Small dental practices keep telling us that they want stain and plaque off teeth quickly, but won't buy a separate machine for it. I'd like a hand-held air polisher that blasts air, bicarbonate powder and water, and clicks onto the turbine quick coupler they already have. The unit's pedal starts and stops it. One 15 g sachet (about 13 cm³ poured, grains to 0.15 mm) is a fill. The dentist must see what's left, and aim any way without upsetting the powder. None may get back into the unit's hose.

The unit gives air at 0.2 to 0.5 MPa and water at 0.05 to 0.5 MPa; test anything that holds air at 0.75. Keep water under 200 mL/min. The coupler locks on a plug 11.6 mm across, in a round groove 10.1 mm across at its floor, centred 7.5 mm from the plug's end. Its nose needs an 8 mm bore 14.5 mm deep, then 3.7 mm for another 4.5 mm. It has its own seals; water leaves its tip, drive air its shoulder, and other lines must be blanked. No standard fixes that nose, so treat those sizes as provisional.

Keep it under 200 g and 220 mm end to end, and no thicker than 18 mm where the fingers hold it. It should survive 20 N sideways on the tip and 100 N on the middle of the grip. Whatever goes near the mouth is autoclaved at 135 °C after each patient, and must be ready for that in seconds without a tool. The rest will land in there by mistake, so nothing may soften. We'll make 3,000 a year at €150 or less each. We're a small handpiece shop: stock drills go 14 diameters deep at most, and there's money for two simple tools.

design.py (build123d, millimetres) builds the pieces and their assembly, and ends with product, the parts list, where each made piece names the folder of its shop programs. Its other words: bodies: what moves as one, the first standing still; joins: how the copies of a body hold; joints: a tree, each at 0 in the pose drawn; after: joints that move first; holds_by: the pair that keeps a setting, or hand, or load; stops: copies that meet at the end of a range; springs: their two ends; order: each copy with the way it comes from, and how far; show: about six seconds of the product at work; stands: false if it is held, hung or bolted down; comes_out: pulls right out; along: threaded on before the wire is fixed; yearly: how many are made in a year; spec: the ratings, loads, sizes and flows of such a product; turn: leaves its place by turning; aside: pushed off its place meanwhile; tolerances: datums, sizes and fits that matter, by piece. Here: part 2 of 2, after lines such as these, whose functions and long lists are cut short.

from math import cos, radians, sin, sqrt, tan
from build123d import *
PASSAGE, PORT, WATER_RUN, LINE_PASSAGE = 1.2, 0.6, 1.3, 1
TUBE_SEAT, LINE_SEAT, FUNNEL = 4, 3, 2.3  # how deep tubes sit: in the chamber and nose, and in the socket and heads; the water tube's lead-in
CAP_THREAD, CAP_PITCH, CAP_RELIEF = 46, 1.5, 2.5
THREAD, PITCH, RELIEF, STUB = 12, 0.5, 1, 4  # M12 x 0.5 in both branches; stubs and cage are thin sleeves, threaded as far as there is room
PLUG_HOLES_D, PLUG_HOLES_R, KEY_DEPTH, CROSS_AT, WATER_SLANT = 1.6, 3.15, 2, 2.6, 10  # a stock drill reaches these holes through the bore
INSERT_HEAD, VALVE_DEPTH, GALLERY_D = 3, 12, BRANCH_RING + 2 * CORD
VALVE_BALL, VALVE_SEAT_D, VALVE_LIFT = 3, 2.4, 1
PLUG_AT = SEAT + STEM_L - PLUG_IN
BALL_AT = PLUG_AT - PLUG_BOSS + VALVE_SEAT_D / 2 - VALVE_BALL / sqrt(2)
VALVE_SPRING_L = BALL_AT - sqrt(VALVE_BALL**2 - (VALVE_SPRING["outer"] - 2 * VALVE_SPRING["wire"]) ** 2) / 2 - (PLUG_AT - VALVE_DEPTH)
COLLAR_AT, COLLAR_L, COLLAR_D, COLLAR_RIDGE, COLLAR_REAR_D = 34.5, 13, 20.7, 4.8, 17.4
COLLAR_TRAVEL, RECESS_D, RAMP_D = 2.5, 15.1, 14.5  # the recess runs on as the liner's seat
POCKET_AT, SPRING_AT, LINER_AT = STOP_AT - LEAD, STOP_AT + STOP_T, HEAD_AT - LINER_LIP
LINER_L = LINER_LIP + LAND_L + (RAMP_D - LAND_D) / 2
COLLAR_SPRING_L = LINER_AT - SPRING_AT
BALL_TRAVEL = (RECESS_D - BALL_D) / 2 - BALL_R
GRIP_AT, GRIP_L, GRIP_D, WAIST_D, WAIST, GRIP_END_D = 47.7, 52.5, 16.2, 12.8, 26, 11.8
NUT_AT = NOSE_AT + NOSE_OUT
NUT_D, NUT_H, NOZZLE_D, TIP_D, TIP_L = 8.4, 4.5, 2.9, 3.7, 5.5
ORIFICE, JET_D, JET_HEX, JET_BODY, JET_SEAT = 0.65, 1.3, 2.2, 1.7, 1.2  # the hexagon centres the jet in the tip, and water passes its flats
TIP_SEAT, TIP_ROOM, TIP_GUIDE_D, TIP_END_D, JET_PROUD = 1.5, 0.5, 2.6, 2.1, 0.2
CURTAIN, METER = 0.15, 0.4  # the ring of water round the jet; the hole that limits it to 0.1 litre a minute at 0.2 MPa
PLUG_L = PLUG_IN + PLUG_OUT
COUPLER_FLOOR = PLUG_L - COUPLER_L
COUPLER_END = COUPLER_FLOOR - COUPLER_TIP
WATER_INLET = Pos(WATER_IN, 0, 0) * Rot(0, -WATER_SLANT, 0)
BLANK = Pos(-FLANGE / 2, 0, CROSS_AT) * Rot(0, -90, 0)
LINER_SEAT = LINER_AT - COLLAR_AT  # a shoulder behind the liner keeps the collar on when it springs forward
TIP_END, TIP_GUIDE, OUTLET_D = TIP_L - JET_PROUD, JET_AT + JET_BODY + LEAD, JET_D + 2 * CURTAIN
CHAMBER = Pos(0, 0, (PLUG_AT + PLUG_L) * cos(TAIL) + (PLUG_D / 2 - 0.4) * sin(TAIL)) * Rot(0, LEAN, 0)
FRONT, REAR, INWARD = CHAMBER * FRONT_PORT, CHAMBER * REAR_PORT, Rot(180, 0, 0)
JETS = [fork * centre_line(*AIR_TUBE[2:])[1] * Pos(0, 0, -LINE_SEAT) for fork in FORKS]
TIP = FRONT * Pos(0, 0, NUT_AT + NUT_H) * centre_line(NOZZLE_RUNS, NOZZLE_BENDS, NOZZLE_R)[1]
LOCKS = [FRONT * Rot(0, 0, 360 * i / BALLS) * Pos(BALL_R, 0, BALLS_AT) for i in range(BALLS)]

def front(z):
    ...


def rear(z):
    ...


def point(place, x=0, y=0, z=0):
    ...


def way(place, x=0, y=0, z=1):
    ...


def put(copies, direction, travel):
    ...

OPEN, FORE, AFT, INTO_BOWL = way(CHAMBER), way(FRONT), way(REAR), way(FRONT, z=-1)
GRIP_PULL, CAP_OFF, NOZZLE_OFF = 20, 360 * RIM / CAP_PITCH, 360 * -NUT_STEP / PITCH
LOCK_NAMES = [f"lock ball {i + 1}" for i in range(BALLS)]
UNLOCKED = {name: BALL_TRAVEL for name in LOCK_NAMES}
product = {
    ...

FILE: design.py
    "joints": [
        {"name": "cap", "type": "screw", "on": "body", "moves": "cap", "at": point(CHAMBER), "axis": OPEN, "pitch": CAP_PITCH,
         "range": [0, CAP_OFF], "comes_out": True},
        # Air lifts the ball only as far as its flow needs; the range ends beyond that, at no stop
        {"name": "valve", "type": "slide", "on": "body", "moves": "valve", "at": point(rear(BALL_AT)), "axis": way(REAR, z=-1), "range": [0, VALVE_LIFT], "holds_by": "load"},
        {"name": "collar", "type": "slide", "on": "body", "moves": "collar", "at": point(front(COLLAR_AT)), "axis": INTO_BOWL, "range": [0, COLLAR_TRAVEL]},
        # The race's flank cams the balls out, and the liner's ramp cams them back
        *[{"name": name, "type": "slide", "on": "body", "moves": name, "at": point(lock), "axis": way(lock, 1, 0, 0), "range": [0, BALL_TRAVEL],
           "after": {"collar": COLLAR_TRAVEL}} for name, lock in zip(LOCK_NAMES, LOCKS)],
        # "after" and "hand" hold for the pull only: latched, the grip turns without end, and the O-rings' drag keeps its angle
        {"name": "grip", "type": "turn-slide", "on": "body", "moves": "grip", "at": point(front(GRIP_AT)), "axis": FORE, "range": {"slide": [0, GRIP_PULL], "turn": [0, 360]},
         "comes_out": True, "after": {"collar": COLLAR_TRAVEL, **UNLOCKED}, "holds_by": "hand"},
        # Tightened on its shoulder to 0.5 Nm, with a spanner on the nut's flats, and taken off for cleaning
        {"name": "nozzle", "type": "screw", "on": "grip", "moves": "nozzle", "at": point(front(NUT_AT)), "axis": FORE, "pitch": PITCH,
         "range": [0, NOZZLE_OFF], "comes_out": True},
    ],
    "stops": [
        {"joint": "collar", "at": 0, "between": ["Collar liner-1", "Cage-1"]},
        {"joint": "collar", "at": COLLAR_TRAVEL, "between": ["Collar-1", "Neck-1"]},
        {"joint": "valve", "at": 0, "between": ["Valve ball-1", "Plug-1"]},
    ],
    "springs": [
        {"copy": "Collar spring-1", "from": ["body", point(front(SPRING_AT))], "to": ["collar", point(front(SPRING_AT + COLLAR_SPRING_L))]},
        {"copy": "Valve spring-1", "from": ["body", point(rear(PLUG_AT - VALVE_DEPTH))], "to": ["valve", point(rear(PLUG_AT - VALVE_DEPTH + VALVE_SPRING_L))]},
    ],
    "order": [
        *[{"group": f"fork {i + 1}", "steps": [{"put": [f"Air tube-{i + 1}"]}, put(f"Jet head-{i + 1}", way(jet), 8)]} for i, jet in enumerate(JETS)],
        {"group": "pickup", "steps": [{"put": ["Spigot-1"]}, put("Pickup tube-1", INTO_BOWL, 10), put("Pickup head-1", INTO_BOWL, 8)]},
        {"group": "lines", "steps": [{"put": ["Socket-1"]}, put("Powder line-1, Water line-1", FORE, 10)]},
        # The nozzle tubes are nested while straight, filled with wax, bent together and then trimmed; each is listed with its own bend
        {"group": "nozzle", "steps": [{"put": ["Inner tube-1"]}, {"put": ["Outer tube-1"], "along": "Inner tube-1"},
                                      put("Jet-1", way(TIP), 5), put("Tip-1", way(TIP), 8), put("Nozzle nut-1", INTO_BOWL, 22)]},
        {"group": "spigot", "steps": [{"put": ["@pickup"]}, put("Swivel O-ring-1, Small O-ring-2", FORE, 12), put("Branch O-ring-3", INTO_BOWL, 35)]},
        {"group": "sealed nozzle", "steps": [{"put": ["@nozzle"]}, put("Nozzle O-ring-1, Small O-ring-3", INTO_BOWL, 15)]},
        {"group": "core", "steps": [{"put": ["@lines"]}, put("Nose-1", FORE, 6)]},
        {"group": "grip", "steps": [{"put": ["Grip shell-1"]}, put("@core", INTO_BOWL, 60), put("Nose ring-1", FORE, 6), put("@sealed nozzle", FORE, 18)]},
        {"group": "insert", "steps": [{"put": ["Insert-1"]}, put("Branch O-ring-1", way(REAR, z=-1), 10)]},
        {"group": "plug", "steps": [{"put": ["Plug-1"]}, put("Blanking screw-1", way(REAR * BLANK), 4), put("Small O-ring-1", way(REAR, z=-1), 6)]},
        {"group": "cap", "steps": [{"put": ["Cap ring-1"]}, *[put(piece, way(CHAMBER, z=-1), 25) for piece in ("Gasket-1", "Dome-1", "Cap O-ring-1")]]},
        {"group": "collar", "steps": [{"put": ["Collar-1"]}, put("Collar liner-1", FORE, 12)]},
        {"group": "latch", "steps": [{"put": ["Cage-1"]}, *[put(f"Lock ball-{i + 1}", way(lock, 1, 0, 0), 6) for i, lock in enumerate(LOCKS)],
                                     put("@collar", INTO_BOWL, 25), put("Collar spring-1", INTO_BOWL, 18), put("Stop ring-1", INTO_BOWL, 8)]},
        {"put": ["Bowl-1"]}, put("Stem-1", AFT, 10), put("Neck-1", FORE, 10),
        put("Water tube-1", OPEN, 30), put("@insert", AFT, 40),
        *[{"put": [f"@fork {i}"], "path": [way(REAR, z=-TUBE_SEAT - 0.5), way(CHAMBER, z=25)]} for i in (1, 2)],
        put("Valve spring-1", AFT, 30), put("Valve ball-1", AFT, 25), put("Branch O-ring-2", AFT, 15), put("@plug", AFT, 20),
        put("@spigot", FORE, 45), put("@latch", FORE, 20), put("@cap", OPEN, 25),
        {**put("@grip", FORE, GRIP_PULL), "aside": {**{copy: way(FRONT, z=-COLLAR_TRAVEL) for copy in ("Collar-1", "Collar liner-1")},
                                                    **{f"Lock ball-{i + 1}": way(lock, BALL_TRAVEL, 0, 0) for i, lock in enumerate(LOCKS)}}},
    ],
    "tolerances": {"Collar": {"features": [{"at": [RECESS_D / 2, 0, LINER_SEAT + LINER_L / 2], "size": "H7"}]}},  # as anodised
    "spec": {
        "grams": 180,
        "loads": [{"in": "Bowl-1", "bar": 5}, {"in": "Dome-1", "bar": 5}, {"joint": "collar", "newtons": 15},
                  {"on": "Grip shell-1", "newtons": 100, "way": way(FRONT, 1, 0, 0), "at": point(front(GRIP_AT + WAIST))},
                  {"on": "Tip-1", "newtons": 20, "way": way(FRONT, 1, 0, 0), "at": point(TIP, z=TIP_L - 1)},  # a firm finger
                  {"on": "Plug-1", "newtons": 50, "way": way(REAR, 1, 0, 0), "at": point(rear(PLUG_AT + PLUG_L - 1))}],
        "flows": [
            {"of": "air", "bar": 5, "in": point(rear(PLUG_AT + COUPLER_FLOOR - 1.5), -PLUG_HOLES_R), "out": point(TIP, z=TIP_L - 0.8),
             "open": {"valve": VALVE_LIFT}, "shut": {"valve": 0}, "bore": PORT},
            {"of": "water", "bar": 5, "in": point(rear(PLUG_AT) * WATER_INLET, z=COUPLER_END - 1.5), "out": point(TIP, (JET_D + TIP_GUIDE_D) / 4, 0, TIP_GUIDE - 0.1), "bore": METER},
        ],
    },

    "show": [
        {"move": {"valve": VALVE_LIFT, "grip.turn": 360}, "seconds": 2},
        {"move": {"valve": 0, "collar": COLLAR_TRAVEL}, "seconds": 0.5},
        {"move": UNLOCKED, "seconds": 0.2},
        {"move": {"grip.slide": GRIP_PULL}, "seconds": 0.7},
        {"move": {"grip.slide": 0}, "seconds": 0.7},
        {"move": {name: 0 for name in LOCK_NAMES}, "seconds": 0.2},
        {"move": {"collar": 0}, "seconds": 0.4},
        {"move": {"cap": CAP_OFF}, "seconds": 1.2},
        {"move": {"cap": 0}, "seconds": 1},
    ],
}
